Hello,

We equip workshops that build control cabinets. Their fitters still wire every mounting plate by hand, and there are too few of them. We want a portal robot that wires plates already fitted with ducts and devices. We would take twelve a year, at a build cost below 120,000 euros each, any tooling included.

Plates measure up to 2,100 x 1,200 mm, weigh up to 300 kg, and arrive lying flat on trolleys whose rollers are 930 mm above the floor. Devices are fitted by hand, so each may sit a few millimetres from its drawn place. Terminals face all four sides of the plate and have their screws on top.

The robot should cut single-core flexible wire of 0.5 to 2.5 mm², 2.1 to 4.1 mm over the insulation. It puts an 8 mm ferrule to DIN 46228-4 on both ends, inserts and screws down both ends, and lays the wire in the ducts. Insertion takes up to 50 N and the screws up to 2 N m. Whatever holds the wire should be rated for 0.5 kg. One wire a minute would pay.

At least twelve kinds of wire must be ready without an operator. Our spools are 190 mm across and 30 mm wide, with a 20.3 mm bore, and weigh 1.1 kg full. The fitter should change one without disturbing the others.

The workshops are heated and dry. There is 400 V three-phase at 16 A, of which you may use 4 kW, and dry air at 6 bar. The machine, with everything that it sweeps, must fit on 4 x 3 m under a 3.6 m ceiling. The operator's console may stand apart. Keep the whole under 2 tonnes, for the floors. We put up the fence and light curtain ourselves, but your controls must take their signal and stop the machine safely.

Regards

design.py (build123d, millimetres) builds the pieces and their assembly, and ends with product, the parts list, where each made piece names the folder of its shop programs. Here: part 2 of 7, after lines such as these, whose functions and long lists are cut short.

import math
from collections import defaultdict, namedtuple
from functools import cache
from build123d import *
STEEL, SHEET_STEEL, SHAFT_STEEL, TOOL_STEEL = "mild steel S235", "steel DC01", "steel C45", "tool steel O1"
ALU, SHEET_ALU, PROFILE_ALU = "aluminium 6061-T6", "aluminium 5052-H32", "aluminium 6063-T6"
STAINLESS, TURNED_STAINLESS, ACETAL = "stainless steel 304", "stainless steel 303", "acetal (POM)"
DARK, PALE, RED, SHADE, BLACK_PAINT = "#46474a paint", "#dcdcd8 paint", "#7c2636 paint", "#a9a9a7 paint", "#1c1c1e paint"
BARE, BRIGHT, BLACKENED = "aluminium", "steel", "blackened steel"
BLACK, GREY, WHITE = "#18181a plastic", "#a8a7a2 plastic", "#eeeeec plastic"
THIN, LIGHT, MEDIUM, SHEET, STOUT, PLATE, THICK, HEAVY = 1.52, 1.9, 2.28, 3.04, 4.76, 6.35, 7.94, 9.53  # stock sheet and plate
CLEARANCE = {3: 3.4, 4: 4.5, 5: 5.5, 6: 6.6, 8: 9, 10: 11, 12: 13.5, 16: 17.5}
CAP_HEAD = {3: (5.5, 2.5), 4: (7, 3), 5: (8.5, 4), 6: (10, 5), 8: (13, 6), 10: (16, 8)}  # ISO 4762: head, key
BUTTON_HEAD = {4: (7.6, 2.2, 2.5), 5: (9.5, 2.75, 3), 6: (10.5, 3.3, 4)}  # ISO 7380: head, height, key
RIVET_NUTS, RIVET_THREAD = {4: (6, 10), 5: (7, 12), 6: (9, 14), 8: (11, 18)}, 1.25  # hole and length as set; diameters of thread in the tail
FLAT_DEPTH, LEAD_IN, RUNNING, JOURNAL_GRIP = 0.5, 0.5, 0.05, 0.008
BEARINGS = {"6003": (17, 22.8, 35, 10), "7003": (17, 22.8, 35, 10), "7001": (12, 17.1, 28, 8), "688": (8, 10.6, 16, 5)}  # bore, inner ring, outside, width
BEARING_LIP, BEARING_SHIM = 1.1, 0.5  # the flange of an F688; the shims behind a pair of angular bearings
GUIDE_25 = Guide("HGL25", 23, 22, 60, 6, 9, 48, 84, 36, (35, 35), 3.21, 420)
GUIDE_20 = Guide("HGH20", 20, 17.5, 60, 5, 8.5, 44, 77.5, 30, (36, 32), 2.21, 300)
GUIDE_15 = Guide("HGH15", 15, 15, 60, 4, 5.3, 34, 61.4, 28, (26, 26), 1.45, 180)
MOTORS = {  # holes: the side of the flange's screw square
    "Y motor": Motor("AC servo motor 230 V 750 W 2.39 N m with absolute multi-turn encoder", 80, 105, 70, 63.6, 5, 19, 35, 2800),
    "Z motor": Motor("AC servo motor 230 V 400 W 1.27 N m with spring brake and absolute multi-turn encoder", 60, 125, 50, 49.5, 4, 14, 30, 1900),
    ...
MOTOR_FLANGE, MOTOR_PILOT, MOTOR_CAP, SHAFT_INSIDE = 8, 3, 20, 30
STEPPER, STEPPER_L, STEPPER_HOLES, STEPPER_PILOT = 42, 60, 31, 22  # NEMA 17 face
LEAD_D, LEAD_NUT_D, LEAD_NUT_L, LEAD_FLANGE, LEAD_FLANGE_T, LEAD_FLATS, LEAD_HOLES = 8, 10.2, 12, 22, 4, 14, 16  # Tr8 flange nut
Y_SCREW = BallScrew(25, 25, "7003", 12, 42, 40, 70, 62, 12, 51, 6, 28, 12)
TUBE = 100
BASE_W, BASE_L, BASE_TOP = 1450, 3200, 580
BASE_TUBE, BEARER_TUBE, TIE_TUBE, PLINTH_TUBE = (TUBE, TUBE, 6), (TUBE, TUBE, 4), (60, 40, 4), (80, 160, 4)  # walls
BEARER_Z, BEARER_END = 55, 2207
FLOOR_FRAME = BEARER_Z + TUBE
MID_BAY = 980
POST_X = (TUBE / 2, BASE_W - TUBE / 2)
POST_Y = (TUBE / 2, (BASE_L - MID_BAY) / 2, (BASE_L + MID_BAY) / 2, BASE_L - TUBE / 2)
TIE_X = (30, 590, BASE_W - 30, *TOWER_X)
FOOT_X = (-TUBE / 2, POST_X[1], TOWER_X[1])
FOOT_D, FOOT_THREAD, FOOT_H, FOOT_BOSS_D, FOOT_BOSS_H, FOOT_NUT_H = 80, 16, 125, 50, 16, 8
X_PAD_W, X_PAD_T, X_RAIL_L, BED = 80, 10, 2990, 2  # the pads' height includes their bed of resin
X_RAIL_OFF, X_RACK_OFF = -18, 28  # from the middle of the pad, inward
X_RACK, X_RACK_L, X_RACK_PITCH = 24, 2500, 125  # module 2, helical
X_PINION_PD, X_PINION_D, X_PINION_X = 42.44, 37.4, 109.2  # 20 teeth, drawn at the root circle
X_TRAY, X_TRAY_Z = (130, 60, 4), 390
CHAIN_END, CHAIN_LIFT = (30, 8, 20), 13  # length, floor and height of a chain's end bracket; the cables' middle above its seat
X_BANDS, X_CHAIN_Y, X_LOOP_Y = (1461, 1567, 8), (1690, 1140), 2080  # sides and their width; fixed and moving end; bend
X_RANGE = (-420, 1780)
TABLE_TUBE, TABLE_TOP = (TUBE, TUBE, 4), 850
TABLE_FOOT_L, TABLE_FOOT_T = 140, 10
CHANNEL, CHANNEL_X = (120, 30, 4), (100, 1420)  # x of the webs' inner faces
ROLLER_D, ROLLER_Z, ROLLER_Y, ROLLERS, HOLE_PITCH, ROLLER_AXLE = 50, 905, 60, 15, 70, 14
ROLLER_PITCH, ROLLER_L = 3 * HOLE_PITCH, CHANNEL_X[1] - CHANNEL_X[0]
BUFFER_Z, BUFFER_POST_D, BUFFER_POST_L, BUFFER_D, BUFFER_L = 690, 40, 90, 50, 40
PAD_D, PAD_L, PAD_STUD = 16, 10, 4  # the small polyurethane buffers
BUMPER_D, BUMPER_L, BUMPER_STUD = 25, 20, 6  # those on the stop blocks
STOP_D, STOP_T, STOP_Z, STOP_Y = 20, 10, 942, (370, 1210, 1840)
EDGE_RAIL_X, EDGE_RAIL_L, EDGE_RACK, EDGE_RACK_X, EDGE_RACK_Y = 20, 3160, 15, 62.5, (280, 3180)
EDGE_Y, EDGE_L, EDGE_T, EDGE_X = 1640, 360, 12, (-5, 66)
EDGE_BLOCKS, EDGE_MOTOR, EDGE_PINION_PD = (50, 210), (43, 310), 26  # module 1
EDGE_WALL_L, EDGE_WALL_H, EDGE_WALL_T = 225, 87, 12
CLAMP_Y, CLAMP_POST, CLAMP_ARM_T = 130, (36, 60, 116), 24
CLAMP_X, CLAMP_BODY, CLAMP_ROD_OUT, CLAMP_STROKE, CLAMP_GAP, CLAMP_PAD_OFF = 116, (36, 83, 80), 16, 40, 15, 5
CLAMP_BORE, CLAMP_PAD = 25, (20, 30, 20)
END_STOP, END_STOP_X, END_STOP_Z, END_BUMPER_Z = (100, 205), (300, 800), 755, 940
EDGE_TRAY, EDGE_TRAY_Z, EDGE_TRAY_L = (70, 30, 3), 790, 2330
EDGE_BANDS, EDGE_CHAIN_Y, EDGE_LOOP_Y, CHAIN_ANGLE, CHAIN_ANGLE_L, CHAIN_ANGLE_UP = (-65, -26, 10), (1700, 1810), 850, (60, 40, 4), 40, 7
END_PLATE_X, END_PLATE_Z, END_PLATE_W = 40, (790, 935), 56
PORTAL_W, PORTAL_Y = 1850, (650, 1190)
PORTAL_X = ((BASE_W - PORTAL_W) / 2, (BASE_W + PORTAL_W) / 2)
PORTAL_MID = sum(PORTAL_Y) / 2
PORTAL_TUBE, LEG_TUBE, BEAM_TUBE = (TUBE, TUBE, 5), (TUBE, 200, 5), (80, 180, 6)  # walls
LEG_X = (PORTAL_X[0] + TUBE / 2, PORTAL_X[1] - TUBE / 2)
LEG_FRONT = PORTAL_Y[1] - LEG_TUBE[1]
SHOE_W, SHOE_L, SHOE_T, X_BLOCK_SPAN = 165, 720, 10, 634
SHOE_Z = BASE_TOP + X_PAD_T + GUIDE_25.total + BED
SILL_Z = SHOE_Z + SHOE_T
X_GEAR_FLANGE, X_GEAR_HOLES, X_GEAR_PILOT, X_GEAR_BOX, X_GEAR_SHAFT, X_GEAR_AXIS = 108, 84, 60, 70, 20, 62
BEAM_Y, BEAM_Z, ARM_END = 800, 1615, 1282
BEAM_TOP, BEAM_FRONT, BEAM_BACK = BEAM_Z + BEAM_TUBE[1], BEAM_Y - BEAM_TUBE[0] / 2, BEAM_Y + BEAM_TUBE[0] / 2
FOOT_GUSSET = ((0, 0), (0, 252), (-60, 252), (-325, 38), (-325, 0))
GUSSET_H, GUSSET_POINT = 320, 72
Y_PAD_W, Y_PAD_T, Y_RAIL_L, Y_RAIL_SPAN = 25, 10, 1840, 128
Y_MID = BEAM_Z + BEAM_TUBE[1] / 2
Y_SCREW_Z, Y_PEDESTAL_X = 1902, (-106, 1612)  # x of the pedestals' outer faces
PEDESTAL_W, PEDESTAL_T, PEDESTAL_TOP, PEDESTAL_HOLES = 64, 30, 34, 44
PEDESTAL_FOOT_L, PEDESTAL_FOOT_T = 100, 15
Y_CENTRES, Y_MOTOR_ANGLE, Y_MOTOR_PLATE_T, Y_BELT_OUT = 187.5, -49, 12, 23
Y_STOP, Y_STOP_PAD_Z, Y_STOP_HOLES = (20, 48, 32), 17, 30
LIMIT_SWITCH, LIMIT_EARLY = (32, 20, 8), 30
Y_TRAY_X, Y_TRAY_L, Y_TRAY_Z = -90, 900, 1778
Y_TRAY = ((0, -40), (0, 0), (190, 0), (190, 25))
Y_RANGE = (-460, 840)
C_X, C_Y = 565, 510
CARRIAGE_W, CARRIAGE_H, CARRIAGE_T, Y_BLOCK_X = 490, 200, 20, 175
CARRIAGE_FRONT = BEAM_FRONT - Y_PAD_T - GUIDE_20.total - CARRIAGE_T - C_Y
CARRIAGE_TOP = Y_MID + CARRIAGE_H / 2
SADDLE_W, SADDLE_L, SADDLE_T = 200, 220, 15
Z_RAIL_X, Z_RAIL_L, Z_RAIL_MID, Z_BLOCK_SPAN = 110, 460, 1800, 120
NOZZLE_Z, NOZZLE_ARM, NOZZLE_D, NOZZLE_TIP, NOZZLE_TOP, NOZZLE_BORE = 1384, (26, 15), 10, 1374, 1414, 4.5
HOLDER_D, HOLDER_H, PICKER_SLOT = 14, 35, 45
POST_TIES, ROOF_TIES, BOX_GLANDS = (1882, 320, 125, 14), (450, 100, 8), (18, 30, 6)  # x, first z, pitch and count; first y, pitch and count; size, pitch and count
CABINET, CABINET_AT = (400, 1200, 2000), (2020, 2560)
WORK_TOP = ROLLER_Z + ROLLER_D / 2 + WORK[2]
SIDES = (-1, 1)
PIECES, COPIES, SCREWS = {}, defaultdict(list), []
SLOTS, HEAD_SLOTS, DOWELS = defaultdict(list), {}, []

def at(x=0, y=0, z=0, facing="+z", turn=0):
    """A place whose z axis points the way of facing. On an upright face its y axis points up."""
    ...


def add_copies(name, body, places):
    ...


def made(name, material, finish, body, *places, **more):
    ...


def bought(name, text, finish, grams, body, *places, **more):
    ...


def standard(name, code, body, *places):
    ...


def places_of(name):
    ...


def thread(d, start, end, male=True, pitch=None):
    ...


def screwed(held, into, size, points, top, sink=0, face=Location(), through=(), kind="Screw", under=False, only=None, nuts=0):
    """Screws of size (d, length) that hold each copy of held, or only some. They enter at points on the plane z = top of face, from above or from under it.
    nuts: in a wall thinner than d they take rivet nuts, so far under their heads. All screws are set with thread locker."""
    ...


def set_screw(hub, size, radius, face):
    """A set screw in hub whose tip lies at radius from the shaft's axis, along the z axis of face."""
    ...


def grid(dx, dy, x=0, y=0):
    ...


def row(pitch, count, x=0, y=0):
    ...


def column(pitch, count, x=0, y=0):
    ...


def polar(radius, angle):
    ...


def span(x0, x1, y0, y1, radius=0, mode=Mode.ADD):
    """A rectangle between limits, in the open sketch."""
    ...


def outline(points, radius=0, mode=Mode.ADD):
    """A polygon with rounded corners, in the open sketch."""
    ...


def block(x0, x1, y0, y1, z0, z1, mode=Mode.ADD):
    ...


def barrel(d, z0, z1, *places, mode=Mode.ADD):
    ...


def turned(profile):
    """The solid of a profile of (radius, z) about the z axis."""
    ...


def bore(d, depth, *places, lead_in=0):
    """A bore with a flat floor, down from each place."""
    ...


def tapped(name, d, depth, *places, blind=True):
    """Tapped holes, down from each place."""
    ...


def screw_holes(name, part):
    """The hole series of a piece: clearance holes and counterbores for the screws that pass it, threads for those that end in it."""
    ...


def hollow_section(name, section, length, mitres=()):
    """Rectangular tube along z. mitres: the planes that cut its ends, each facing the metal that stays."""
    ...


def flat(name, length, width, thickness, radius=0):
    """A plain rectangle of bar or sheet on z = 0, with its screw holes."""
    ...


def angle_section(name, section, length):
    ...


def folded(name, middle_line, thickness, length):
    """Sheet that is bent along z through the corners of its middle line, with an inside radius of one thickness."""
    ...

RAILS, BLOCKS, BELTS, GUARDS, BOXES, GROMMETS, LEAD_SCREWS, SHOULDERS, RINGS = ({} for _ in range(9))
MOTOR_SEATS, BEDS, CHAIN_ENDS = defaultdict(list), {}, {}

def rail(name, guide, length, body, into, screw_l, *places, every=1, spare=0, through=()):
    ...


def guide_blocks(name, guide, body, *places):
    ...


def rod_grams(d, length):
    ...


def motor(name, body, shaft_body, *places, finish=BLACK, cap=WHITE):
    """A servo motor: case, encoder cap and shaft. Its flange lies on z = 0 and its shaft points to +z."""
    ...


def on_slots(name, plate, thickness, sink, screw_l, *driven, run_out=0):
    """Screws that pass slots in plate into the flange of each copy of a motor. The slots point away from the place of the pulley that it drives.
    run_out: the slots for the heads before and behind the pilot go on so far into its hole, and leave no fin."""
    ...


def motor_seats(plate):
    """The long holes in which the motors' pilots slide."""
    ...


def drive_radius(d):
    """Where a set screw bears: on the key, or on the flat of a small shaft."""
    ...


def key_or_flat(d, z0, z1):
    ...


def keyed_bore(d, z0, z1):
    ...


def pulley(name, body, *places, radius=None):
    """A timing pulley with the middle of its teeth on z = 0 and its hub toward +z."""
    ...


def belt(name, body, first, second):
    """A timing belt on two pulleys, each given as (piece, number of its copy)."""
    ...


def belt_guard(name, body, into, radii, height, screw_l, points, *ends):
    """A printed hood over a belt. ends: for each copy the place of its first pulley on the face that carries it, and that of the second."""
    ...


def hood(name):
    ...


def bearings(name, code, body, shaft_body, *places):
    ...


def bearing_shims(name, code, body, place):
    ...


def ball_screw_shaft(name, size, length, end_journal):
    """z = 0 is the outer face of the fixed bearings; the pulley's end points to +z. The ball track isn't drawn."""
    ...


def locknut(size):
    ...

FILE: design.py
def lead_drive(name, text, length, body, screw_body, place):
    """A closed-loop stepper whose shaft is a lead screw."""
    LEAD_SCREWS[name] = length
    bought(f"{name} motor", text, "#8c8e90 paint", 480, body, place)
    bought(f"{name} lead screw", text, BRIGHT, rod_grams(LEAD_D - 1, length + SHAFT_INSIDE), screw_body, place)


def make_lead_motor(name):
    with BuildPart() as case:
        with BuildSketch():
            Rectangle(STEPPER, STEPPER)
            chamfer(vertices(), 3)
        extrude(amount=-STEPPER_L)
        barrel(STEPPER_PILOT, 0, 2)
        barrel(LEAD_D + 2 * RUNNING, -SHAFT_INSIDE, 2, mode=Mode.SUBTRACT)
        screw_holes(f"{name} motor", case.part)
    return case.part


def make_lead_screw(name):
    with BuildPart() as screw:
        barrel(LEAD_D, -SHAFT_INSIDE, LEAD_SCREWS[name])
    return screw.part


def lead_nuts(name, text, body, into, *places):
    bought(name, text, "brass", 10, body, *places)
    screwed(name, into, (3, 10), row(LEAD_HOLES, 2), LEAD_FLANGE_T)


def make_lead_nut(name):
    with BuildPart() as nut:
        barrel(LEAD_FLANGE, 0, LEAD_FLANGE_T)
        block(-LEAD_FLANGE, LEAD_FLANGE, -LEAD_FLATS / 2, LEAD_FLATS / 2, 0, LEAD_FLANGE_T, mode=Mode.INTERSECT)
        barrel(LEAD_NUT_D, -LEAD_NUT_L, 0)
        barrel(LEAD_D + 2 * RUNNING, -LEAD_NUT_L, LEAD_FLANGE_T, mode=Mode.SUBTRACT)
        screw_holes(name, nut.part)
    return nut.part


def shoulder_screws(name, d, length, thread_d, thread_l, body, *places):
    """Hardened, and ground to length; z = 0 is the shoulder's seat."""
    SHOULDERS[name] = d, length, thread_d, thread_l
    bought(name, f"shoulder screw {d} x {length}, M{thread_d}, grade 12.9", BLACKENED, d * d * (length + 16) * 0.007, body, *places, threads=[thread(thread_d, 0, -thread_l)])


def make_shoulder_screw(name):
    d, length, thread_d, thread_l = SHOULDERS[name]
    top = length + 0.7 * d
    with BuildPart() as screw:
        barrel(thread_d, -thread_l, 0)
        barrel(d - 0.04, 0, length)
        barrel(CAP_HEAD[d][0], length, top)
        hex_socket(d / 2, top, 0.4 * d)
    return screw.part


def hex_socket(across_flats, top, depth):
    with BuildSketch(Plane.XY.offset(top)) as socket:
        RegularPolygon(across_flats / 2, 6, major_radius=False)
    extrude(socket.sketch, amount=-depth, mode=Mode.SUBTRACT)


def make_screw(d, length):
    head, key = CAP_HEAD[d]
    with BuildPart() as screw:
        add(turned([(0, d), (0.45 * head, d), (head / 2, 0.9 * d), (head / 2, 0), (d / 2, 0), (d / 2, 0.1 * d - length), (0.4 * d, -length), (0, -length)]))
        hex_socket(key, d, 0.55 * d)
    return screw.part


def make_button_screw(d, length):
    head, height, key = BUTTON_HEAD[d]
    with BuildPart() as screw:
        add(turned([(0, height), (0.22 * head, height), (0.45 * head, 0.4 * height), (head / 2, 0.15 * height), (head / 2, 0), (d / 2, 0), (d / 2, 0.1 * d - length), (0.4 * d, -length), (0, -length)]))
        hex_socket(key, height, 0.6 * height)
    return screw.part


def make_set_screw(d, length):
    with BuildPart() as screw:
        add(turned([(0, 0), (d / 2, 0), (d / 2, 0.12 * d - length), (0.38 * d, -length), (0, -length)]))
        hex_socket(d / 2, 0, 0.5 * d)
    return screw.part


def make_pin(d, length):
    with BuildPart() as pin:
        barrel(d, 0, length)
        chamfer(pin.edges().filter_by(GeomType.CIRCLE), d / 12)
    return pin.part


def make_rivet_nut(d):
    hole, length = RIVET_NUTS[d]
    start = RIVET_THREAD * d - length
    with BuildPart() as nut:  # the bulge that it forms behind the wall isn't drawn
        add(turned([(d / 2 + 0.2, 0), (hole / 2, 0), (hole / 2, 0.3 - length), (hole / 2 - 0.3, -length), (d / 2, -length), (d / 2, start), (d / 2 + 0.2, start)]))
    return nut.part


def grommets(name, hole, wall, body, *places, text=None):
    GROMMETS[name] = hole, wall
    bought(name, text or f"cable grommet {hole - 5} x {hole} for a wall of {wall:.1f}", "black rubber", hole / 6, body, *places, material="rubber")


def make_grommet(name):
    hole, wall = GROMMETS[name]
    r = hole / 2
    with BuildPart() as grommet:
        add(turned([(r - 2.5, 3), (r + 3.5, 3), (r + 3.5, 0), (r, 0), (r, -wall), (r + 0.6, -wall), (r - 1, -wall - 4), (r - 2.5, -wall - 4)]))
    return grommet.part


def boxes(name, text, size, finish, grams, body, into, screw, *places, inset=10, nuts=False):
    """A closed housing on z = 0, held by four screws in sunk corner wells."""
    BOXES[name] = size
    floor = screw[1] - (RIVET_NUTS[screw[0]][1] if nuts else 1.5 * screw[0])
    bought(name, text, finish, grams, body, *places)
    screwed(name, into, screw, grid(size[0] - 2 * inset, size[1] - 2 * inset), size[2], size[2] - floor, nuts=floor * nuts)


def make_box(name):
    width, height, depth = BOXES[name]
    with BuildPart() as box:
        with BuildSketch():
            RectangleRounded(width, height, 4)
        extrude(amount=depth)
        with BuildSketch(Plane.XY.offset(0.8 * depth)):  # seam of the lid
            Rectangle(width + 2, height + 2)
            RectangleRounded(width - 2, height - 2, 3, mode=Mode.SUBTRACT)
        extrude(amount=1, mode=Mode.SUBTRACT)
        if name in WIRE_UNITS:
            barrel(NOZZLE_BORE + 2, -height, height, at(z=depth / 2, facing="+y"), mode=Mode.SUBTRACT)
        if name == "Terminal box":
            size, pitch, count = BOX_GLANDS
            glands = [at(x, -height / 2, depth / 2, "-y") for x, y in row(pitch, count, 10)]
            barrel(size, 0, size, *glands)
            barrel(size / 2, 0, size, *glands, mode=Mode.SUBTRACT)
        if name == "Wire picker":  # the ends of the waiting wires pass through its open jaws
            block(-width, width, -height / 2, PICKER_SLOT - height / 2, depth / 2 - 4, depth / 2 + 4, mode=Mode.SUBTRACT)
        screw_holes(name, box.part)
    return box.part


def resin_bed(name, length, width, body, *places):
    """The weldments are too long for the mill: their seats are cast in resin against a levelled straight edge, true to 0.02"""
    BEDS[name] = length, width
    bought(name, "steel-filled epoxy resin for machine seats", "#55575a plastic", 0.002 * length * width * BED, body, *places)


def make_bed(name):
    return flat(name, *BEDS[name], BED)


def chain_ends(name, bands, bodies, into, *places, nuts=()):
    """The end brackets of an energy chain that runs along their x. The cables are tied to their floors. nuts: the ones that stand on thin sheet."""
    width, (length, floor, height) = bands[1] - bands[0], CHAIN_END
    CHAIN_ENDS[name] = width, bands[2]
    bought(name, f"end bracket with strain relief for an energy chain {width + bands[2]} wide", BLACK, 0.35 * width, bodies, *places)
    for k in range(len(places)):
        screwed(name, into[k], (4, 16 if k in nuts else 8), column(width - bands[2] - 12, 2), floor, 4.5, only=[k], nuts=(floor - 4.5) * (k in nuts))


def make_chain_end(name):
    (width, band), (length, floor, height) = CHAIN_ENDS[name], CHAIN_END
    with BuildPart() as bracket:
        block(-length / 2, length / 2, -(width + band) / 2, (width + band) / 2, 0, height)
        block(-length / 2, length / 2, (band - width) / 2, (width - band) / 2, floor, height, mode=Mode.SUBTRACT)
        screw_holes(name, bracket.part)
    return bracket.part


def stud_buffer(d, length, stud, stud_l):
    with BuildPart() as buffer:
        barrel(d, 0, length)
        fillet(buffer.edges().sort_by(Axis.Z)[-1], d / 8)
        barrel(stud, -stud_l, 0)
    return buffer.part


def levelling_foot(d, stud, height):
    with BuildPart() as foot:
        add(turned([(0, 0), (d / 2, 0), (d / 2, d / 12), (0.7 * stud, d / 4), (stud / 2, d / 4), (stud / 2, height), (0, height)]))
        with BuildSketch(Plane.XY.offset(d / 4)):
            RegularPolygon(0.6 * stud, 6, major_radius=False)
        extrude(amount=stud / 2)
    return foot.part


# ================================================================ Base: one weldment of square tube
RAIL_Z = BASE_TOP - TUBE / 2
made("Base bearer", STEEL, DARK, "frame", *[at(FOOT_X[0], y, BEARER_Z + TUBE / 2, "+x") for y in POST_Y])
made("Bearer cap", STEEL, DARK, "frame", *[at(BEARER_END, y, BEARER_Z + TUBE / 2, "+x") for y in POST_Y])
made("End tie", STEEL, DARK, "frame", *[at(x, y + TUBE / 2, FLOOR_FRAME - TIE_TUBE[1] / 2, "+y") for y in POST_Y[::2] for x in TIE_X])
made("Middle tie", STEEL, DARK, "frame", *[at(x, POST_Y[1] + TUBE / 2, FLOOR_FRAME - TIE_TUBE[1] / 2, "+y") for x in TIE_X])
made("Corner post", STEEL, DARK, "frame", *[at(x, y, FLOOR_FRAME) for x in POST_X for y in POST_Y[::3]])
made("Middle post", STEEL, DARK, "frame", *[at(x, y, FLOOR_FRAME) for x in POST_X for y in POST_Y[1:3]])
made("Base rail", STEEL, DARK, "frame", *[at(x, TUBE, RAIL_Z, "+y") for x in POST_X])
made("Base cross rail", STEEL, DARK, "frame", *[at(TUBE, y, RAIL_Z, "+x") for y in POST_Y])
made("Guide pad", STEEL, DARK, "frame", *[at(x, BASE_L / 2, BASE_TOP, turn=turn) for x, turn in zip(POST_X, (90, -90))])
made("Plinth", STEEL, DARK, "frame", *[at(CABINET_AT[0] + s * (CABINET[0] - PLINTH_TUBE[0]) / 2, CABINET_AT[1] - CABINET[1] / 2, FLOOR_FRAME + PLINTH_TUBE[1] / 2, "+y") for s in SIDES])
FEET = [at(x, y) for x in FOOT_X for y in POST_Y]
made("Foot boss", STEEL, DARK, "frame", *[foot * Pos(0, 0, BEARER_Z - FOOT_BOSS_H) for foot in FEET])
bought("Levelling foot", "levelling foot 80 mm, M16 x 105", "zinc steel", 420, "frame", *FEET, threads=[thread(FOOT_THREAD, 28, FOOT_H)])
standard("Foot nut", "ISO4035 M16", "frame", *[foot * Pos(0, 0, BEARER_Z - FOOT_BOSS_H - FOOT_NUT_H) for foot in FEET])
resin_bed("X bed", X_RAIL_L, X_PAD_W, "frame", *[pad * Pos(0, 0, X_PAD_T - BED) for pad in places_of("Guide pad")])
rail("X rail", GUIDE_25, X_RAIL_L, "frame", "Guide pad", 22, *[pad * Pos(0, -X_RAIL_OFF, X_PAD_T) for pad in places_of("Guide pad")], through=("X bed",))
X_RACK_SET = "helical rack and pinion set, module 2, 20 teeth, hardened"
bought("X rack", X_RACK_SET, BLACKENED, 10300, "frame", *[pad * Pos(0, -X_RACK_OFF, X_PAD_T) for pad in places_of("Guide pad")])
screwed("X rack", "Guide pad", (6, 25), row(X_RACK_PITCH, X_RACK_L // X_RACK_PITCH), X_RACK, 7, through=("X bed",))
made("X chain tray", PROFILE_ALU, BLACK_PAINT, "frame", at(BASE_W, BASE_L, X_TRAY_Z, "-y"))
screwed("X chain tray", ("Corner post", "Middle post"), (5, 16), [(h, BASE_L - y) for y in POST_Y[1:] for h in (20, 45)], X_TRAY[2], face=at(facing="+x"), kind="Button screw")


def make_base_bearer():
    length = BEARER_END - FOOT_X[0]
    with BuildPart() as bearer:  # its left end is cut at 45 degrees, and is the outrigger
        add(hollow_section("Base bearer", BEARER_TUBE, length, [Plane((0, 0, 0), z_dir=(0, -1, 1)), Plane((0, 0, length), z_dir=(0, 0, -1))]))
        bore(CLEARANCE[FOOT_THREAD], TUBE / 4, *[at(0, -TUBE / 2, x - FOOT_X[0], "-y") for x in FOOT_X])
    return bearer.part


def tube_cap(name, section, thickness=SHEET):
    return flat(name, section[0], section[1], thickness, 2 * section[2])


def make_bearer_cap():
    return tube_cap("Bearer cap", BEARER_TUBE)


def make_end_tie():
    return hollow_section("End tie", TIE_TUBE, POST_Y[1] - POST_Y[0] - TUBE)


def make_middle_tie():
    return hollow_section("Middle tie", TIE_TUBE, MID_BAY - TUBE)


def make_corner_post():
    return hollow_section("Corner post", BASE_TUBE, BASE_TOP - FLOOR_FRAME)


def make_middle_post():
    return hollow_section("Middle post", BASE_TUBE, BASE_TOP - TUBE - FLOOR_FRAME)


def make_base_rail():
    return hollow_section("Base rail", BASE_TUBE, BASE_L - 2 * TUBE)


def make_base_cross_rail():
    return hollow_section("Base cross rail", BASE_TUBE, BASE_W - 2 * TUBE)


def make_guide_pad():
    return flat("Guide pad", X_RAIL_L, X_PAD_W, X_PAD_T - BED)


def make_plinth():
    return hollow_section("Plinth", PLINTH_TUBE, CABINET[1])


def make_foot_boss():
    with BuildPart() as boss:
        barrel(FOOT_BOSS_D, 0, FOOT_BOSS_H)
        chamfer(boss.edges().filter_by(GeomType.CIRCLE), LEAD_IN)
        tapped("Foot boss", FOOT_THREAD, FOOT_BOSS_H, at(z=FOOT_BOSS_H), blind=False)
    return boss.part


def make_levelling_foot():
    return levelling_foot(FOOT_D, FOOT_THREAD, FOOT_H)


def make_foot_nut():
    with BuildPart() as nut:
        with BuildSketch():
            RegularPolygon(12, 6, major_radius=False)
            Circle(FOOT_THREAD / 2, mode=Mode.SUBTRACT)
        extrude(amount=FOOT_NUT_H)
    return nut.part


def make_x_rack():
    return flat("X rack", X_RACK_L, X_RACK, X_RACK)


def make_x_chain_tray():
    return angle_section("X chain tray", X_TRAY, BASE_L - POST_Y[1] + TUBE / 2)


# ================================================================ Table: a weldment on four posts, with a roller way
TABLE_RAIL_Z, TABLE_POST_Z = TABLE_TOP - TUBE / 2, BASE_TOP + TABLE_FOOT_T
CORNERS = [(x, y) for x in POST_X for y in POST_Y[::3]]
made("Table foot", STEEL, PALE, "frame", *[at(x, y, BASE_TOP, turn=180 * (x > BASE_W / 2)) * Pos((TABLE_FOOT_L - TUBE) / 2, 0, 0) for x, y in CORNERS])
screwed("Table foot", "Base cross rail", (8, 30), column(56, 2, TUBE / 2 + 3), TABLE_FOOT_T, nuts=TABLE_FOOT_T)
made("Table post", STEEL, PALE, "frame", *[at(x, y, TABLE_POST_Z) for x, y in CORNERS])
made("Post cap", STEEL, PALE, "frame", *[at(x, y, TABLE_TOP - STOUT) for x, y in CORNERS])
made("Left table rail", STEEL, PALE, "frame", at(POST_X[0], TUBE, TABLE_RAIL_Z, "+y"))
made("Right table rail", STEEL, PALE, "frame", at(POST_X[1], TUBE, TABLE_RAIL_Z, "+y"))
made("Table cross rail", STEEL, PALE, "frame", *[at(TUBE, y, TABLE_RAIL_Z, "+x") for y in POST_Y])
made("Buffer post", STEEL, PALE, "frame", *[at(x, y, BUFFER_Z, way) for x in POST_X for y, way in ((TUBE, "+y"), (BASE_L - TUBE, "-y"))])
bought("X buffer", "polyurethane stop buffer 50 x 40, stud M10", BLACK, 110, "frame", *[post * Pos(0, 0, BUFFER_POST_L) for post in places_of("Buffer post")], threads=[thread(10, 0, -20)])
CHANNEL_Z = TABLE_TOP + CHANNEL[0] / 2
made("Side channel", PROFILE_ALU, BARE, "frame", at(CHANNEL_X[0], 0, CHANNEL_Z, "+y", -90), at(CHANNEL_X[1], BASE_L, CHANNEL_Z, "-y", -90))
screwed("Side channel", ("Left table rail", "Right table rail"), (6, 20), column(400, 8, -18, BASE_L / 2), CHANNEL[2] - CHANNEL[0] / 2, face=at(facing="-x"), nuts=CHANNEL[2])
ROLLER_YS = [ROLLER_Y + k * ROLLER_PITCH for k in range(ROLLERS)]
ROLLER_BODIES = [f"roller {k + 1}" for k in range(ROLLERS)]
ROLLER = "conveyor roller 50 x 1320, ball bearings, axle tapped M8"
bought("Roller axle", ROLLER, BRIGHT, 1550, "frame", *[at(CHANNEL_X[0], y, ROLLER_Z, "+x") for y in ROLLER_YS])
bought("Roller", ROLLER, "zinc steel", 2450, ROLLER_BODIES, *places_of("Roller axle"))
for k, ys in enumerate((ROLLER_YS, [BASE_L - y for y in ROLLER_YS])):
    screwed("Side channel", "Roller axle", (8, 16), [(ROLLER_Z - CHANNEL_Z, y) for y in ys], CHANNEL[2], face=at(facing="+y"), only=[k])
made("Plate stop", ACETAL, WHITE, "frame", *[at(CHANNEL_X[0], y, STOP_Z, "+x") for y in STOP_Y])
screwed("Plate stop", "Side channel", (4, 10), [(0, 0)], STOP_T, 4)
made("End stop", STEEL, PALE, "frame", *[at(x, BASE_L, END_STOP_Z, "+y") for x in END_STOP_X])
screwed("End stop", "Table cross rail", (8, 30), grid(60, 50, y=TABLE_RAIL_Z - END_STOP_Z), HEAVY, nuts=HEAVY)
bought("End bumper", "polyurethane stop buffer 25 x 20, stud M6", BLACK, 16, "frame", *[at(x, BASE_L, END_BUMPER_Z, "-y") for x in END_STOP_X], threads=[thread(BUMPER_STUD, 0, -10)])


def make_table_foot():
    return flat("Table foot", TABLE_FOOT_L, TUBE, TABLE_FOOT_T)


def make_table_post():
    return hollow_section("Table post", TABLE_TUBE, TABLE_TOP - STOUT - TABLE_POST_Z)


def make_post_cap():
    return tube_cap("Post cap", TABLE_TUBE, STOUT)


def make_left_table_rail():
    return hollow_section("Left table rail", TABLE_TUBE, BASE_L - 2 * TUBE)


def make_right_table_rail():
    return hollow_section("Right table rail", TABLE_TUBE, BASE_L - 2 * TUBE)


def make_table_cross_rail():
    return hollow_section("Table cross rail", TABLE_TUBE, BASE_W - 2 * TUBE)


def make_buffer_post():
    with BuildPart() as post:
        barrel(BUFFER_POST_D, 0, BUFFER_POST_L)
        tapped("Buffer post", 10, 24, at(z=BUFFER_POST_L))
    return post.part


def make_x_buffer():
    return stud_buffer(BUFFER_D, BUFFER_L, 10, 20)


def make_side_channel():
    height, flange, wall = CHANNEL
    with BuildPart() as channel:
        with BuildSketch():
            span(-height / 2, height / 2, 0, flange)
            span(wall - height / 2, height / 2 - wall, wall, flange, mode=Mode.SUBTRACT)
        extrude(amount=BASE_L)
        holes = range(ROLLER_Y, BASE_L, HOLE_PITCH)
        bore(CLEARANCE[8], wall, *[at(CHANNEL_Z - ROLLER_Z, wall, z, "+y") for z in holes])
        screw_holes("Side channel", channel.part)
    return channel.part


def make_roller_axle():
    with BuildPart() as axle:
        barrel(ROLLER_AXLE, 0, ROLLER_L)
        barrel(ROLLER_AXLE + 6, 0, 5, at(), at(z=ROLLER_L - 5))
        screw_holes("Roller axle", axle.part)
    return axle.part


def make_roller():
    start, end, hub = 5 + RUNNING, ROLLER_L - 5 - RUNNING, ROLLER_AXLE / 2 + RUNNING
    inside = ROLLER_D / 2 - 1.5
    with BuildPart() as roller:
        add(turned([(hub, start), (ROLLER_D / 2, start), (ROLLER_D / 2, end), (hub, end), (hub, end - 20), (inside, end - 20), (inside, start + 20), (hub, start + 20)]))
    return roller.part


def make_end_stop():
    width, height = END_STOP
    with BuildPart() as stop:  # it keeps a plate from rolling off the far end
        with BuildSketch():
            span(-width / 2, width / 2, 0, height, 8)
        extrude(amount=HEAVY)
        tapped("End stop", BUMPER_STUD, HEAVY, at(0, END_BUMPER_Z - END_STOP_Z, HEAVY), blind=False)
        screw_holes("End stop", stop.part)
    return stop.part


def make_plate_stop():
    with BuildPart() as stop:
        barrel(STOP_D, 0, STOP_T)
        chamfer(stop.edges().sort_by(Axis.Z)[-1], 2)
        screw_holes("Plate stop", stop.part)
    return stop.part


# ================================================================ Edge unit: it clamps the plate's edge and draws the plate along the rollers
rail("Edge rail", GUIDE_15, EDGE_RAIL_L, "frame", "Left table rail", 16, at(EDGE_RAIL_X, BASE_L / 2, TABLE_TOP, turn=90), every=2, spare=100)
EDGE_RACK_SET = "rack and pinion set, module 1, 26 teeth"
bought("Edge rack", EDGE_RACK_SET, BLACKENED, 4700, "frame", at(EDGE_RACK_X, sum(EDGE_RACK_Y) / 2, TABLE_TOP, turn=90))
screwed("Edge rack", "Left table rail", (4, 16), row(240, 12), EDGE_RACK, 5)
made("Edge chain tray", PROFILE_ALU, BARE, "frame", at(0, 0, EDGE_TRAY_Z, "+y"))
screwed("Edge chain tray", "Left table rail", (4, 8), column(400, 6, 18, 1200), EDGE_TRAY[2], face=at(facing="+x"))
made("End plate", STEEL, PALE, "frame", at(END_PLATE_X, 0, END_PLATE_Z[0], "-y"), at(END_PLATE_X, BASE_L, END_PLATE_Z[0], "+y"))
screwed("End plate", "Table post", (6, 25), [*row(32, 2, y=12), (0, 36)], THICK, nuts=THICK)
EDGE = at(0, EDGE_Y, TABLE_TOP + GUIDE_15.total)
END_PAD_UP = EDGE.position.Z + EDGE_T / 2 - END_PLATE_Z[0]


def buffers(body, *places):
    bought("Buffer", "polyurethane stop buffer 16 x 10, stud M4", BLACK, 4, body, *places, threads=[thread(PAD_STUD, 0, -6)])


buffers("frame", *[plate * at(0, END_PAD_UP, 0, "-z") for plate in places_of("End plate")])
guide_blocks("Edge block", GUIDE_15, "edge unit", *[at(EDGE_RAIL_X, EDGE_Y + y, TABLE_TOP, turn=90) for y in EDGE_BLOCKS])
made("Edge slide", ALU, RED, "edge unit", EDGE)
screwed("Edge slide", "Edge block", (4, 12), [p for y in EDGE_BLOCKS for p in grid(*GUIDE_15.holes, EDGE_RAIL_X, y)], EDGE_T, 4.5)
made("Edge wall", ALU, RED, "edge unit", EDGE * at(EDGE_X[0], EDGE_WALL_L / 2, 0, "-x"))
screwed("Edge wall", "Edge slide", (5, 20), [(x, EDGE_T / 2) for x in (-98, -18, 100)], EDGE_WALL_T)
motor("Edge motor", "edge unit", "edge pinion", EDGE * at(*EDGE_MOTOR, EDGE_T, "-z"), finish=BARE)
screwed("Edge motor case", "Edge slide", (MOTORS["Edge motor"].screw, 16), grid(*[MOTORS["Edge motor"].holes] * 2), -MOTOR_FLANGE, under=True)
bought("Edge pinion", EDGE_RACK_SET, BLACKENED, 60, "edge pinion", *places_of("Edge motor shaft"))
set_screw("Edge pinion", (4, 4), drive_radius(MOTORS["Edge motor"].shaft), at(z=19, facing="+y"))
CLAMP_FOOT = EDGE * at(EDGE_X[0] + CLAMP_POST[0] / 2, CLAMP_Y, EDGE_T)
made("Clamp post", ALU, BLACK_PAINT, "edge unit", CLAMP_FOOT)
screwed("Edge wall", "Clamp post", (5, 20), column(40, 2, EDGE_WALL_L / 2 - CLAMP_Y, 50), EDGE_WALL_T)
made("Clamp arm", ALU, RED, "edge unit", CLAMP_FOOT * Pos(0, 0, CLAMP_POST[2]))
screwed("Clamp arm", "Clamp post", (6, 25), row(20, 2), CLAMP_ARM_T, 8)
CLAMP = at(CLAMP_X, EDGE_Y + CLAMP_Y, WORK_TOP + CLAMP_GAP + CLAMP_PAD[2] + CLAMP_ROD_OUT, "-z")
CLAMP_CYLINDER = "guided air cylinder, bore 25, stroke 40, with a pilot check valve that keeps it clamped without air"
bought("Clamp cylinder", CLAMP_CYLINDER, BARE, 560, "edge unit", CLAMP)
bought("Clamp rods", CLAMP_CYLINDER, BRIGHT, 290, "edge clamp", CLAMP)
CLAMP_ARM_UP = places_of("Clamp arm")[0].position.Z + CLAMP_ARM_T / 2 - CLAMP.position.Z
screwed("Clamp cylinder", "Clamp arm", (5, 35), row(34, 2, y=-CLAMP_ARM_UP), CLAMP_BODY[0] / 2, 10, face=at(facing="+x"))
# The stroke reaches a flat plate of 3. 270 N on the pad draw 210 N; a plate of 300 kg takes 60 to roll, and 120 more at 0.4 m/s2
bought("Clamp pad", "polyurethane clamp pad 20 x 30 x 20, stud M6", BLACK, 20, "edge clamp", CLAMP * Pos(CLAMP_PAD_OFF, 0, CLAMP_ROD_OUT), threads=[thread(BUMPER_STUD, 0, -6)])
ANGLE_FOOT = at(EDGE_X[0] - EDGE_WALL_T, EDGE_CHAIN_Y[1] - CHAIN_ANGLE_L / 2, EDGE.position.Z + CHAIN_ANGLE_UP, "+y")
made("Chain angle", PROFILE_ALU, BARE, "edge unit", ANGLE_FOOT)
screwed("Chain angle", "Edge wall", (5, 12), column(20, 2, 26, CHAIN_ANGLE_L / 2), CHAIN_ANGLE[2], face=at(facing="+x"))
chain_ends("Edge chain end", EDGE_BANDS, ["frame", "edge unit"], ("Edge chain tray", "Chain angle"), at(sum(EDGE_BANDS[:2]) / 2, EDGE_CHAIN_Y[0], EDGE_TRAY_Z + EDGE_TRAY[2], turn=90),
           at(sum(EDGE_BANDS[:2]) / 2, EDGE_CHAIN_Y[1], ANGLE_FOOT.position.Z, "-z", 90), nuts=[0])


def make_edge_rack():
    return flat("Edge rack", EDGE_RACK_Y[1] - EDGE_RACK_Y[0], EDGE_RACK, EDGE_RACK)


def make_edge_chain_tray():
    return angle_section("Edge chain tray", EDGE_TRAY, EDGE_TRAY_L)


def make_chain_angle():
    return angle_section("Chain angle", CHAIN_ANGLE, CHAIN_ANGLE_L)


def make_end_plate():
    with BuildPart() as plate:
        with BuildSketch():
            span(-END_PLATE_W / 2, END_PLATE_W / 2, 0, END_PLATE_Z[1] - END_PLATE_Z[0], 8)
        extrude(amount=THICK)
        tapped("End plate", PAD_STUD, THICK, at(0, END_PAD_UP, THICK), blind=False)
        screw_holes("End plate", plate.part)
    return plate.part


def make_buffer():
    return stud_buffer(PAD_D, PAD_L, PAD_STUD, 6)


def make_edge_slide():
    with BuildPart() as slide:
        with BuildSketch():
            span(*EDGE_X, 0, EDGE_L, 2)
        extrude(amount=EDGE_T)
        bore(MOTORS["Edge motor"].pilot, EDGE_T, at(*EDGE_MOTOR, EDGE_T), lead_in=LEAD_IN)
        screw_holes("Edge slide", slide.part)
    return slide.part


def make_edge_wall():
    half = EDGE_WALL_L / 2
    with BuildPart() as wall:
        with BuildSketch():
            outline([(-half, 0), (half, 0), (half, EDGE_WALL_H - 20), (half - 20, EDGE_WALL_H), (-half, EDGE_WALL_H)], 3)
        extrude(amount=EDGE_WALL_T)
        screw_holes("Edge wall", wall.part)
    return wall.part


def make_edge_pinion():
    reach = MOTORS["Edge motor"].reach
    with BuildPart() as pinion:
        barrel(EDGE_PINION_PD - 2.5, reach - 13, reach)
        barrel(20, reach - 24, reach - 13)
        keyed_bore(MOTORS["Edge motor"].shaft, 0, reach)
        screw_holes("Edge pinion", pinion.part)
    return pinion.part


def piston_room(piston, rod, back, stroke, *places):
    """The bore of an air cylinder whose rod leaves at z = 0. Its piston, 6 thick, runs from z = back."""
    barrel(piston + 2 * RUNNING, back, back + 6 + stroke, *places, mode=Mode.SUBTRACT)
    barrel(rod + 2 * RUNNING, back, 0, *places, mode=Mode.SUBTRACT)


CLAMP_GUIDES = [at(0, s * 27) for s in SIDES]


def make_clamp_cylinder():
    width, length, height = CLAMP_BODY
    with BuildPart() as body:
        block(-width / 2, width / 2, -length / 2, length / 2, -height, 0)
        piston_room(CLAMP_BORE, 10, 12 - height, CLAMP_STROKE, Location())
        barrel(12 + 2 * RUNNING, -height, 0, *CLAMP_GUIDES, mode=Mode.SUBTRACT)
        screw_holes("Clamp cylinder", body.part)
    return body.part


def make_clamp_rods():
    width, length, height = CLAMP_BODY
    with BuildPart() as rods:
        block(3 - width / 2, width / 2 - 3, 1 - length / 2, length / 2 - 1, CLAMP_ROD_OUT - 10, CLAMP_ROD_OUT)
        barrel(12, -height, CLAMP_ROD_OUT - 10, *CLAMP_GUIDES)
        barrel(10, 12 - height, CLAMP_ROD_OUT - 10)
        barrel(CLAMP_BORE, 12 - height, 18 - height)
        tapped("Clamp rods", BUMPER_STUD, 7.5, at(CLAMP_PAD_OFF, 0, CLAMP_ROD_OUT))
    return rods.part


def make_clamp_pad():
    with BuildPart() as pad:
        add(flat("Clamp pad", *CLAMP_PAD, 3))
        barrel(BUMPER_STUD, -6, 0)
    return pad.part


def make_clamp_post():
    return flat("Clamp post", *CLAMP_POST)


def make_clamp_arm():
    width, length, height = CLAMP_POST
    with BuildPart() as arm:
        with BuildSketch():
            span(-width / 2, CLAMP_X - CLAMP_BODY[0] / 2 - CLAMP_FOOT.position.X, 6 - length / 2, length / 2 - 6, 1)
        extrude(amount=CLAMP_ARM_T)
        screw_holes("Clamp arm", arm.part)
    return arm.part


# ================================================================ Portal: a closed welded ring round the table
SILL_MID, SILL_TOP = SILL_Z + TUBE / 2, SILL_Z + TUBE
SILL_Y = (PORTAL_Y[0] + TUBE / 2, PORTAL_Y[1] - TUBE / 2)
X_RAIL_X = POST_X[0] + X_RAIL_OFF
made("Portal shoe", STEEL, PALE, "portal", at(0, PORTAL_MID, SHOE_Z), at(BASE_W, PORTAL_MID, SHOE_Z, turn=180))
guide_blocks("X block", GUIDE_25, "portal", *[shoe * at(X_RAIL_X, s * X_BLOCK_SPAN / 2, -GUIDE_25.total - BED, turn=90) for shoe in places_of("Portal shoe") for s in SIDES])
screwed("Portal shoe", "X block", (6, 18), [p for s in SIDES for p in grid(*GUIDE_25.holes, X_RAIL_X, s * X_BLOCK_SPAN / 2)], SHOE_T, through=("Shoe bed",))
resin_bed("Shoe bed", GUIDE_25.block_l, GUIDE_25.block_w, "portal", *[place * Pos(0, 0, GUIDE_25.total) for place in places_of("X block")])
made("Portal tie", STEEL, PALE, "portal", at(LEG_X[0], SILL_Y[0], SILL_MID, "+x"), at(LEG_X[1], SILL_Y[1], SILL_MID, "-x"))
made("Portal sill", STEEL, PALE, "portal", at(LEG_X[0], SILL_Y[1], SILL_MID, "-y"), at(LEG_X[1], SILL_Y[0], SILL_MID, "+y"))

made("Portal leg", STEEL, PALE, "portal", *[at(x, LEG_FRONT + LEG_TUBE[1] / 2, SILL_TOP) for x in LEG_X])
made("Foot gusset", STEEL, PALE, "portal", *[at(x - HEAVY / 2, LEG_FRONT, SILL_TOP, "+x") for x in LEG_X])
made("Side gusset", STEEL, RED, "portal", *[at(x + off, LEG_FRONT, BEAM_Z, "+x") for x in LEG_X for off in (-TUBE / 2 - SHEET, TUBE / 2)])
made("Front gusset", STEEL, RED, "portal", *[at(x, LEG_FRONT, BEAM_Z, "-y") for x in LEG_X])
made("Portal lintel", STEEL, RED, "portal", at(PORTAL_X[0] + TUBE + SHEET, LEG_FRONT + TUBE / 2, BEAM_Z - TUBE / 2, "+x"))
made("Portal arm", STEEL, RED, "portal", *[at(x, BEAM_BACK, BEAM_Z + TUBE / 2, "+y") for x in LEG_X])
made("Arm cap", STEEL, RED, "portal", *[at(x, ARM_END, BEAM_Z + TUBE / 2, "+y") for x in LEG_X])
made("Beam", STEEL, RED, "portal", at(PORTAL_X[0] + SHEET, BEAM_Y, Y_MID, "+x"))
made("Beam cap", STEEL, RED, "portal", *[at(x, BEAM_Y, Y_MID, "+x") for x in (PORTAL_X[0], PORTAL_X[1] - SHEET)])
made("Beam pad", STEEL, RED, "portal", *[at(BASE_W / 2, BEAM_FRONT, Y_MID + s * Y_RAIL_SPAN / 2, "-y") for s in SIDES])

X_MOTOR = "AC servo motor 230 V 750 W 2.39 N m with absolute multi-turn encoder and 10:1 right-angle planetary gearbox"
X_DRIVES = [shoe * Pos(X_PINION_X, 0, SHOE_T) for shoe in places_of("Portal shoe")]
X_PINIONS = ["left pinion", "right pinion"]
bought("X gearmotor", X_MOTOR, BLACK, 6600, "portal", *X_DRIVES)
bought("X gearmotor shaft", X_MOTOR, BRIGHT, 190, X_PINIONS, *X_DRIVES)
screwed("X gearmotor", "Portal shoe", (6, 18), grid(X_GEAR_HOLES, X_GEAR_HOLES), 10)
SLOTS["X gearmotor"] += [(screw, Vector(1, 0, 0)) for screw in SCREWS[-8:-4]]  # they set the pinion's mesh
bought("X pinion", X_RACK_SET, BLACKENED, 240, X_PINIONS, *X_DRIVES)
set_screw("X pinion", (5, 6), drive_radius(X_GEAR_SHAFT), at(z=-19, facing="+y"))
chain_ends("X chain end", X_BANDS, ["frame", "portal"], ("X chain tray", "Portal tie"), at(sum(X_BANDS[:2]) / 2, X_CHAIN_Y[0], X_TRAY_Z + X_TRAY[2], turn=90), at(sum(X_BANDS[:2]) / 2, X_CHAIN_Y[1], SILL_Z, "-z", 90))


def make_portal_shoe():
    with BuildPart() as shoe:
        with BuildSketch():
            span(0, SHOE_W, -SHOE_L / 2, SHOE_L / 2, 8)
            with Locations((SHOE_W, 0)):  # an open fork: motor and pinion come out sideways, under the table
                SlotCenterToCenter(2 * (SHOE_W - X_PINION_X + 2), X_GEAR_PILOT + 0.5, mode=Mode.SUBTRACT)
        extrude(amount=SHOE_T)
        screw_holes("Portal shoe", shoe.part)
    return shoe.part


def mitred(name, length):
    return hollow_section(name, PORTAL_TUBE, length, [Plane((0, 0, 0), z_dir=(-1, 0, 1)), Plane((0, 0, length), z_dir=(-1, 0, -1))])


def make_portal_tie():
    return mitred("Portal tie", PORTAL_W - TUBE)


def make_portal_sill():
    return mitred("Portal sill", SILL_Y[1] - SILL_Y[0])


def make_portal_leg():
    return hollow_section("Portal leg", LEG_TUBE, BEAM_Z - SILL_TOP)


def make_foot_gusset():
    with BuildPart() as gusset:
        with BuildSketch():
            outline(FOOT_GUSSET, 1)
        extrude(amount=HEAVY)
    return gusset.part


def make_side_gusset():
    with BuildPart() as gusset:
        with BuildSketch():
            outline([(0, 0), (0, -GUSSET_H), (12, -GUSSET_H), (LEG_TUBE[1] - 10, 0)], 2)
        extrude(amount=SHEET)
    return gusset.part


def make_front_gusset():
    half = TUBE / 2
    with BuildPart() as gusset:
        with BuildSketch():
            outline([(-half, 0), (-half, -GUSSET_H), (0, -GUSSET_H - GUSSET_POINT), (half, -GUSSET_H), (half, 0)], 2)
        extrude(amount=SHEET)
    return gusset.part


def make_portal_lintel():
    return hollow_section("Portal lintel", PORTAL_TUBE, PORTAL_W - 2 * (TUBE + SHEET))


def make_portal_arm():
    return hollow_section("Portal arm", PORTAL_TUBE, ARM_END - BEAM_BACK)


def make_arm_cap():
    return tube_cap("Arm cap", PORTAL_TUBE)


def make_beam():
    return hollow_section("Beam", BEAM_TUBE, PORTAL_W - 2 * SHEET)


def make_beam_cap():
    return tube_cap("Beam cap", BEAM_TUBE)


def make_beam_pad():
    return flat("Beam pad", Y_RAIL_L, Y_PAD_W, Y_PAD_T - BED)


def make_x_gearmotor():
    half, box = X_GEAR_FLANGE / 2, X_GEAR_BOX / 2
    axis = at(z=X_GEAR_AXIS, facing="+x")
    with BuildPart() as case:
        block(-half, half, -half, half, 0, 10)
        barrel(X_GEAR_PILOT, -5, 0)
        barrel(X_GEAR_BOX, 10, X_GEAR_AXIS - box)
        block(-box, box, -box, box, X_GEAR_AXIS - box, X_GEAR_AXIS + box)
        barrel(X_GEAR_BOX - 4, box, 2 * box, axis)
        block(2 * box, 2 * box + 110, -40, 40, X_GEAR_AXIS - 40, X_GEAR_AXIS + 40)
        barrel(76, 2 * box + 110, 2 * box + 110 + MOTOR_CAP, axis)
        barrel(X_GEAR_SHAFT + 2 * RUNNING, -5, SHAFT_INSIDE, mode=Mode.SUBTRACT)
        screw_holes("X gearmotor", case.part)
    return case.part


X_PINION_END = BASE_TOP + X_PAD_T + 2 - SILL_Z


def make_x_gearmotor_shaft():
    with BuildPart() as shaft:
        barrel(X_GEAR_SHAFT, X_PINION_END, SHAFT_INSIDE)
        key_or_flat(X_GEAR_SHAFT, X_PINION_END, -8)
    return shaft.part


def make_x_pinion():
    with BuildPart() as pinion:
        barrel(X_PINION_D, X_PINION_END, -14)
        keyed_bore(X_GEAR_SHAFT, X_PINION_END, 0)
        screw_holes("X pinion", pinion.part)
    return pinion.part


# ================================================================ Y axis: rails on the beam's front, ball screw above it
resin_bed("Y bed", Y_RAIL_L, Y_PAD_W, "portal", *[pad * Pos(0, 0, Y_PAD_T - BED) for pad in places_of("Beam pad")])
rail("Y rail", GUIDE_20, Y_RAIL_L, "portal", "Beam pad", 18, *[pad * Pos(0, 0, Y_PAD_T) for pad in places_of("Beam pad")], through=("Y bed",))
Y_LOOSE, Y_FIXED = at(Y_PEDESTAL_X[0], BEAM_Y, Y_SCREW_Z, "-x"), at(Y_PEDESTAL_X[1], BEAM_Y, Y_SCREW_Z, "+x")
made("Pedestal", ALU, RED, "portal", Y_LOOSE, Y_FIXED)
made("Pedestal foot", ALU, RED, "portal", *[at(x - s * PEDESTAL_T / 2, BEAM_Y, BEAM_TOP + BED) for x, s in zip(Y_PEDESTAL_X, SIDES)])
resin_bed("Pedestal bed", PEDESTAL_FOOT_L, PEDESTAL_W, "portal", *[foot * Pos(0, 0, -BED) for foot in places_of("Pedestal foot")])
screwed("Pedestal foot", "Pedestal", (8, 20), column(34, 2), 0, 9, under=True)
screwed("Pedestal foot", "Beam", (6, 16), grid(76, 36), PEDESTAL_FOOT_T, 7, through=("Pedestal bed",))
Y_BEARING_W = BEARINGS[Y_SCREW.bearing][3]
bearings("Y bearing", Y_SCREW.bearing, "portal", "Y screw", Y_FIXED * Pos(0, 0, -2 * Y_BEARING_W), Y_FIXED * Pos(0, 0, -Y_BEARING_W))
bearing_shims("Y bearing shim", Y_SCREW.bearing, "portal", Y_FIXED * Pos(0, 0, -2 * Y_BEARING_W - BEARING_SHIM))
bearings("Y end bearing", "6003", "portal", "Y screw", Y_LOOSE * Pos(0, 0, -2 * Y_BEARING_W))  # its outer ring floats, so that the screw can grow
Y_BALL_SCREW = "ball screw 25 x 25 with flange nut and wipers, black chromed"
bought("Y ball screw", Y_BALL_SCREW, BLACKENED, 6100, "Y screw", Y_FIXED, threads=[thread(17, 0, Y_SCREW.locknut_l, pitch=1)])
bought("Y locknut", "self-locking bearing nut M17 x 1", BLACKENED, 32, "Y screw", Y_FIXED, threads=[thread(17, 0, Y_SCREW.locknut_l, False, 1)])
made("Y motor plate", ALU, RED, "portal", Y_FIXED)
screwed("Y motor plate", "Pedestal", (5, 16), grid(PEDESTAL_HOLES, PEDESTAL_HOLES), Y_MOTOR_PLATE_T, 6)
made("Pedestal cover", STEEL, RED, "portal", Y_LOOSE)
screwed("Pedestal cover", "Pedestal", (5, 12), grid(PEDESTAL_HOLES, PEDESTAL_HOLES), SHEET)
Y_MOTOR_AT = polar(Y_CENTRES, Y_MOTOR_ANGLE)
Y_MOTOR = Y_FIXED * at(*Y_MOTOR_AT, turn=-90)  # it lies low behind the beam
motor("Y motor", "portal", "Y rotor", Y_MOTOR, cap=BLACK)
on_slots("Y motor", "Y motor plate", Y_MOTOR_PLATE_T, 7, 12, Y_FIXED)
TURNED_OVER = Rot(0, 180, 0)
pulley("Y motor pulley", "Y rotor", Y_MOTOR * Pos(0, 0, Y_BELT_OUT) * TURNED_OVER)
pulley("Y screw pulley", "Y screw", Y_FIXED * Pos(0, 0, Y_BELT_OUT))
belt("Y belt", "portal", ("Y motor pulley", 0), ("Y screw pulley", 0))
belt_guard("Y belt guard", "portal", "Y motor plate", (31, 31), 35, 40, row(70, 2, Y_CENTRES / 2), (Y_FIXED * Pos(0, 0, Y_MOTOR_PLATE_T), Y_MOTOR))
STOP_REACH = BUMPER_L + Y_STOP[0] / 2


def stop_blocks(body, into, *places):
    made("Stop block", ALU, BARE, body, *places)
    screwed("Stop block", into, (6, 30), column(Y_STOP_HOLES, 2), Y_STOP[2], 8, only=range(-len(places), 0))
    bought("Bumper", "polyurethane stop buffer 25 x 20, stud M6", BLACK, 16, body, *[place * at(Y_STOP[0] / 2, 0, Y_STOP_PAD_Z, "+x") for place in places], threads=[thread(BUMPER_STUD, 0, -10)])


stop_blocks("portal", "Beam", *[at(C_X + end + s * (SADDLE_W / 2 + STOP_REACH), BEAM_Y, BEAM_TOP, turn=90 + 90 * s) for end, s in zip(Y_RANGE, SIDES)])
bought("Limit switch", "flat inductive limit switch 24 V, break contact, range 8 on all metals (factor 1)", "nickel", 20, "portal", *[at(C_X + end + s * (SADDLE_W / 2 - LIMIT_EARLY), BEAM_Y + 10, BEAM_TOP) for end, s in zip(Y_RANGE, SIDES)])
add_copies("Limit switch", "frame", [at(POST_X[1], y + end - s * LIMIT_EARLY, TABLE_TOP - TUBE, "-z", 90) for y, end, s in zip(PORTAL_Y, X_RANGE, SIDES)])  # X: they sense the portal's ties
screwed("Limit switch", ("Beam", "Right table rail"), (3, 10), row(20, 2), LIMIT_SWITCH[2], 3.5)
made("Y chain tray", SHEET_STEEL, RED, "portal", at(Y_TRAY_X, BEAM_BACK + LIGHT / 2, Y_TRAY_Z, "+x"))
screwed("Y chain tray", "Beam", (5, 12), column(260, 4, -26, Y_TRAY_L / 2), LIGHT / 2, face=at(facing="+x"))


def make_pedestal():
    journal, inner, outer, width = BEARINGS[Y_SCREW.bearing]
    with BuildPart() as pedestal:
        with BuildSketch():
            span(-PEDESTAL_W / 2, PEDESTAL_W / 2, BEAM_TOP + BED + PEDESTAL_FOOT_T - Y_SCREW_Z, PEDESTAL_TOP, 2)
        extrude(amount=-PEDESTAL_T)
        bore(outer, 2 * width + BEARING_SHIM, at(), lead_in=LEAD_IN)
        bore(outer - 5, PEDESTAL_T, at())
        screw_holes("Pedestal", pedestal.part)
    return pedestal.part


def make_pedestal_foot():
    return flat("Pedestal foot", PEDESTAL_FOOT_L, PEDESTAL_W, PEDESTAL_FOOT_T, 4)


def make_pedestal_cover():
    return flat("Pedestal cover", PEDESTAL_W - 4, PEDESTAL_W - 4, SHEET, 4)


def make_y_ball_screw():
    return ball_screw_shaft("Y ball screw", Y_SCREW, Y_PEDESTAL_X[1] - Y_PEDESTAL_X[0] - Y_BEARING_W, Y_BEARING_W)


def make_y_locknut():
    return locknut(Y_SCREW)


def make_y_motor_plate():
    (x, y), seat = Y_MOTOR_AT, MOTORS["Y motor"].flange + 10
    with BuildPart() as plate:
        with BuildSketch() as plan:
            Rectangle(PEDESTAL_W, PEDESTAL_W)
            with Locations((x / 2, y / 2)):
                Rectangle(Y_CENTRES, PEDESTAL_W, rotation=Y_MOTOR_ANGLE)
            with Locations((x, y)):
                Rectangle(seat, seat)
            fillet(plan.vertices(), 7)
        extrude(amount=Y_MOTOR_PLATE_T)
        bore(Y_SCREW.locknut + 3, Y_MOTOR_PLATE_T, at(z=Y_MOTOR_PLATE_T))
        motor_seats("Y motor plate")
        screw_holes("Y motor plate", plate.part)
    return plate.part


def make_y_belt_guard():
    return hood("Y belt guard")


def make_stop_block():
    length, width, height = Y_STOP
    with BuildPart() as stop:
        with BuildSketch():
            RectangleRounded(length, width, 2)
        extrude(amount=height)
        tapped("Stop block", BUMPER_STUD, 12, at(length / 2, 0, Y_STOP_PAD_Z, "+x"))
        screw_holes("Stop block", stop.part)
    return stop.part


def make_limit_switch():
    return flat("Limit switch", *LIMIT_SWITCH, 2)


def make_bumper():
    return stud_buffer(BUMPER_D, BUMPER_L, BUMPER_STUD, 10)


def make_y_chain_tray():
    return folded("Y chain tray", Y_TRAY, LIGHT, Y_TRAY_L)


# ================================================================ Carriage
AXIS = at(C_X, C_Y)
CARRIAGE_BACK = CARRIAGE_FRONT + CARRIAGE_T
Y_BLOCKS, Z_BLOCKS = grid(2 * Y_BLOCK_X, Y_RAIL_SPAN), grid(2 * Z_RAIL_X, Z_BLOCK_SPAN)
CARRIAGE = AXIS * at(0, CARRIAGE_BACK, Y_MID, "-y")
made("Carriage plate", ALU, "#8f908e paint", "carriage", CARRIAGE)
guide_blocks("Y block", GUIDE_20, "carriage", *[CARRIAGE * Pos(x, z, -GUIDE_20.total) for x, z in Y_BLOCKS])
screwed("Carriage plate", "Y block", (5, 20), [p for centre in Y_BLOCKS for p in grid(*GUIDE_20.holes, *centre)], CARRIAGE_T, 5.5)
guide_blocks("Z block", GUIDE_20, "carriage", *[CARRIAGE * at(x, z, CARRIAGE_T + GUIDE_20.total, "-z", 90) for x, z in Z_BLOCKS])
screwed("Carriage plate", "Z block", (5, 20), [p for centre in Z_BLOCKS for p in grid(*GUIDE_20.holes[::-1], *centre)], 0, 5.5, under=True)
made("Saddle", ALU, BARE, "carriage", AXIS * Pos(0, 0, CARRIAGE_TOP))
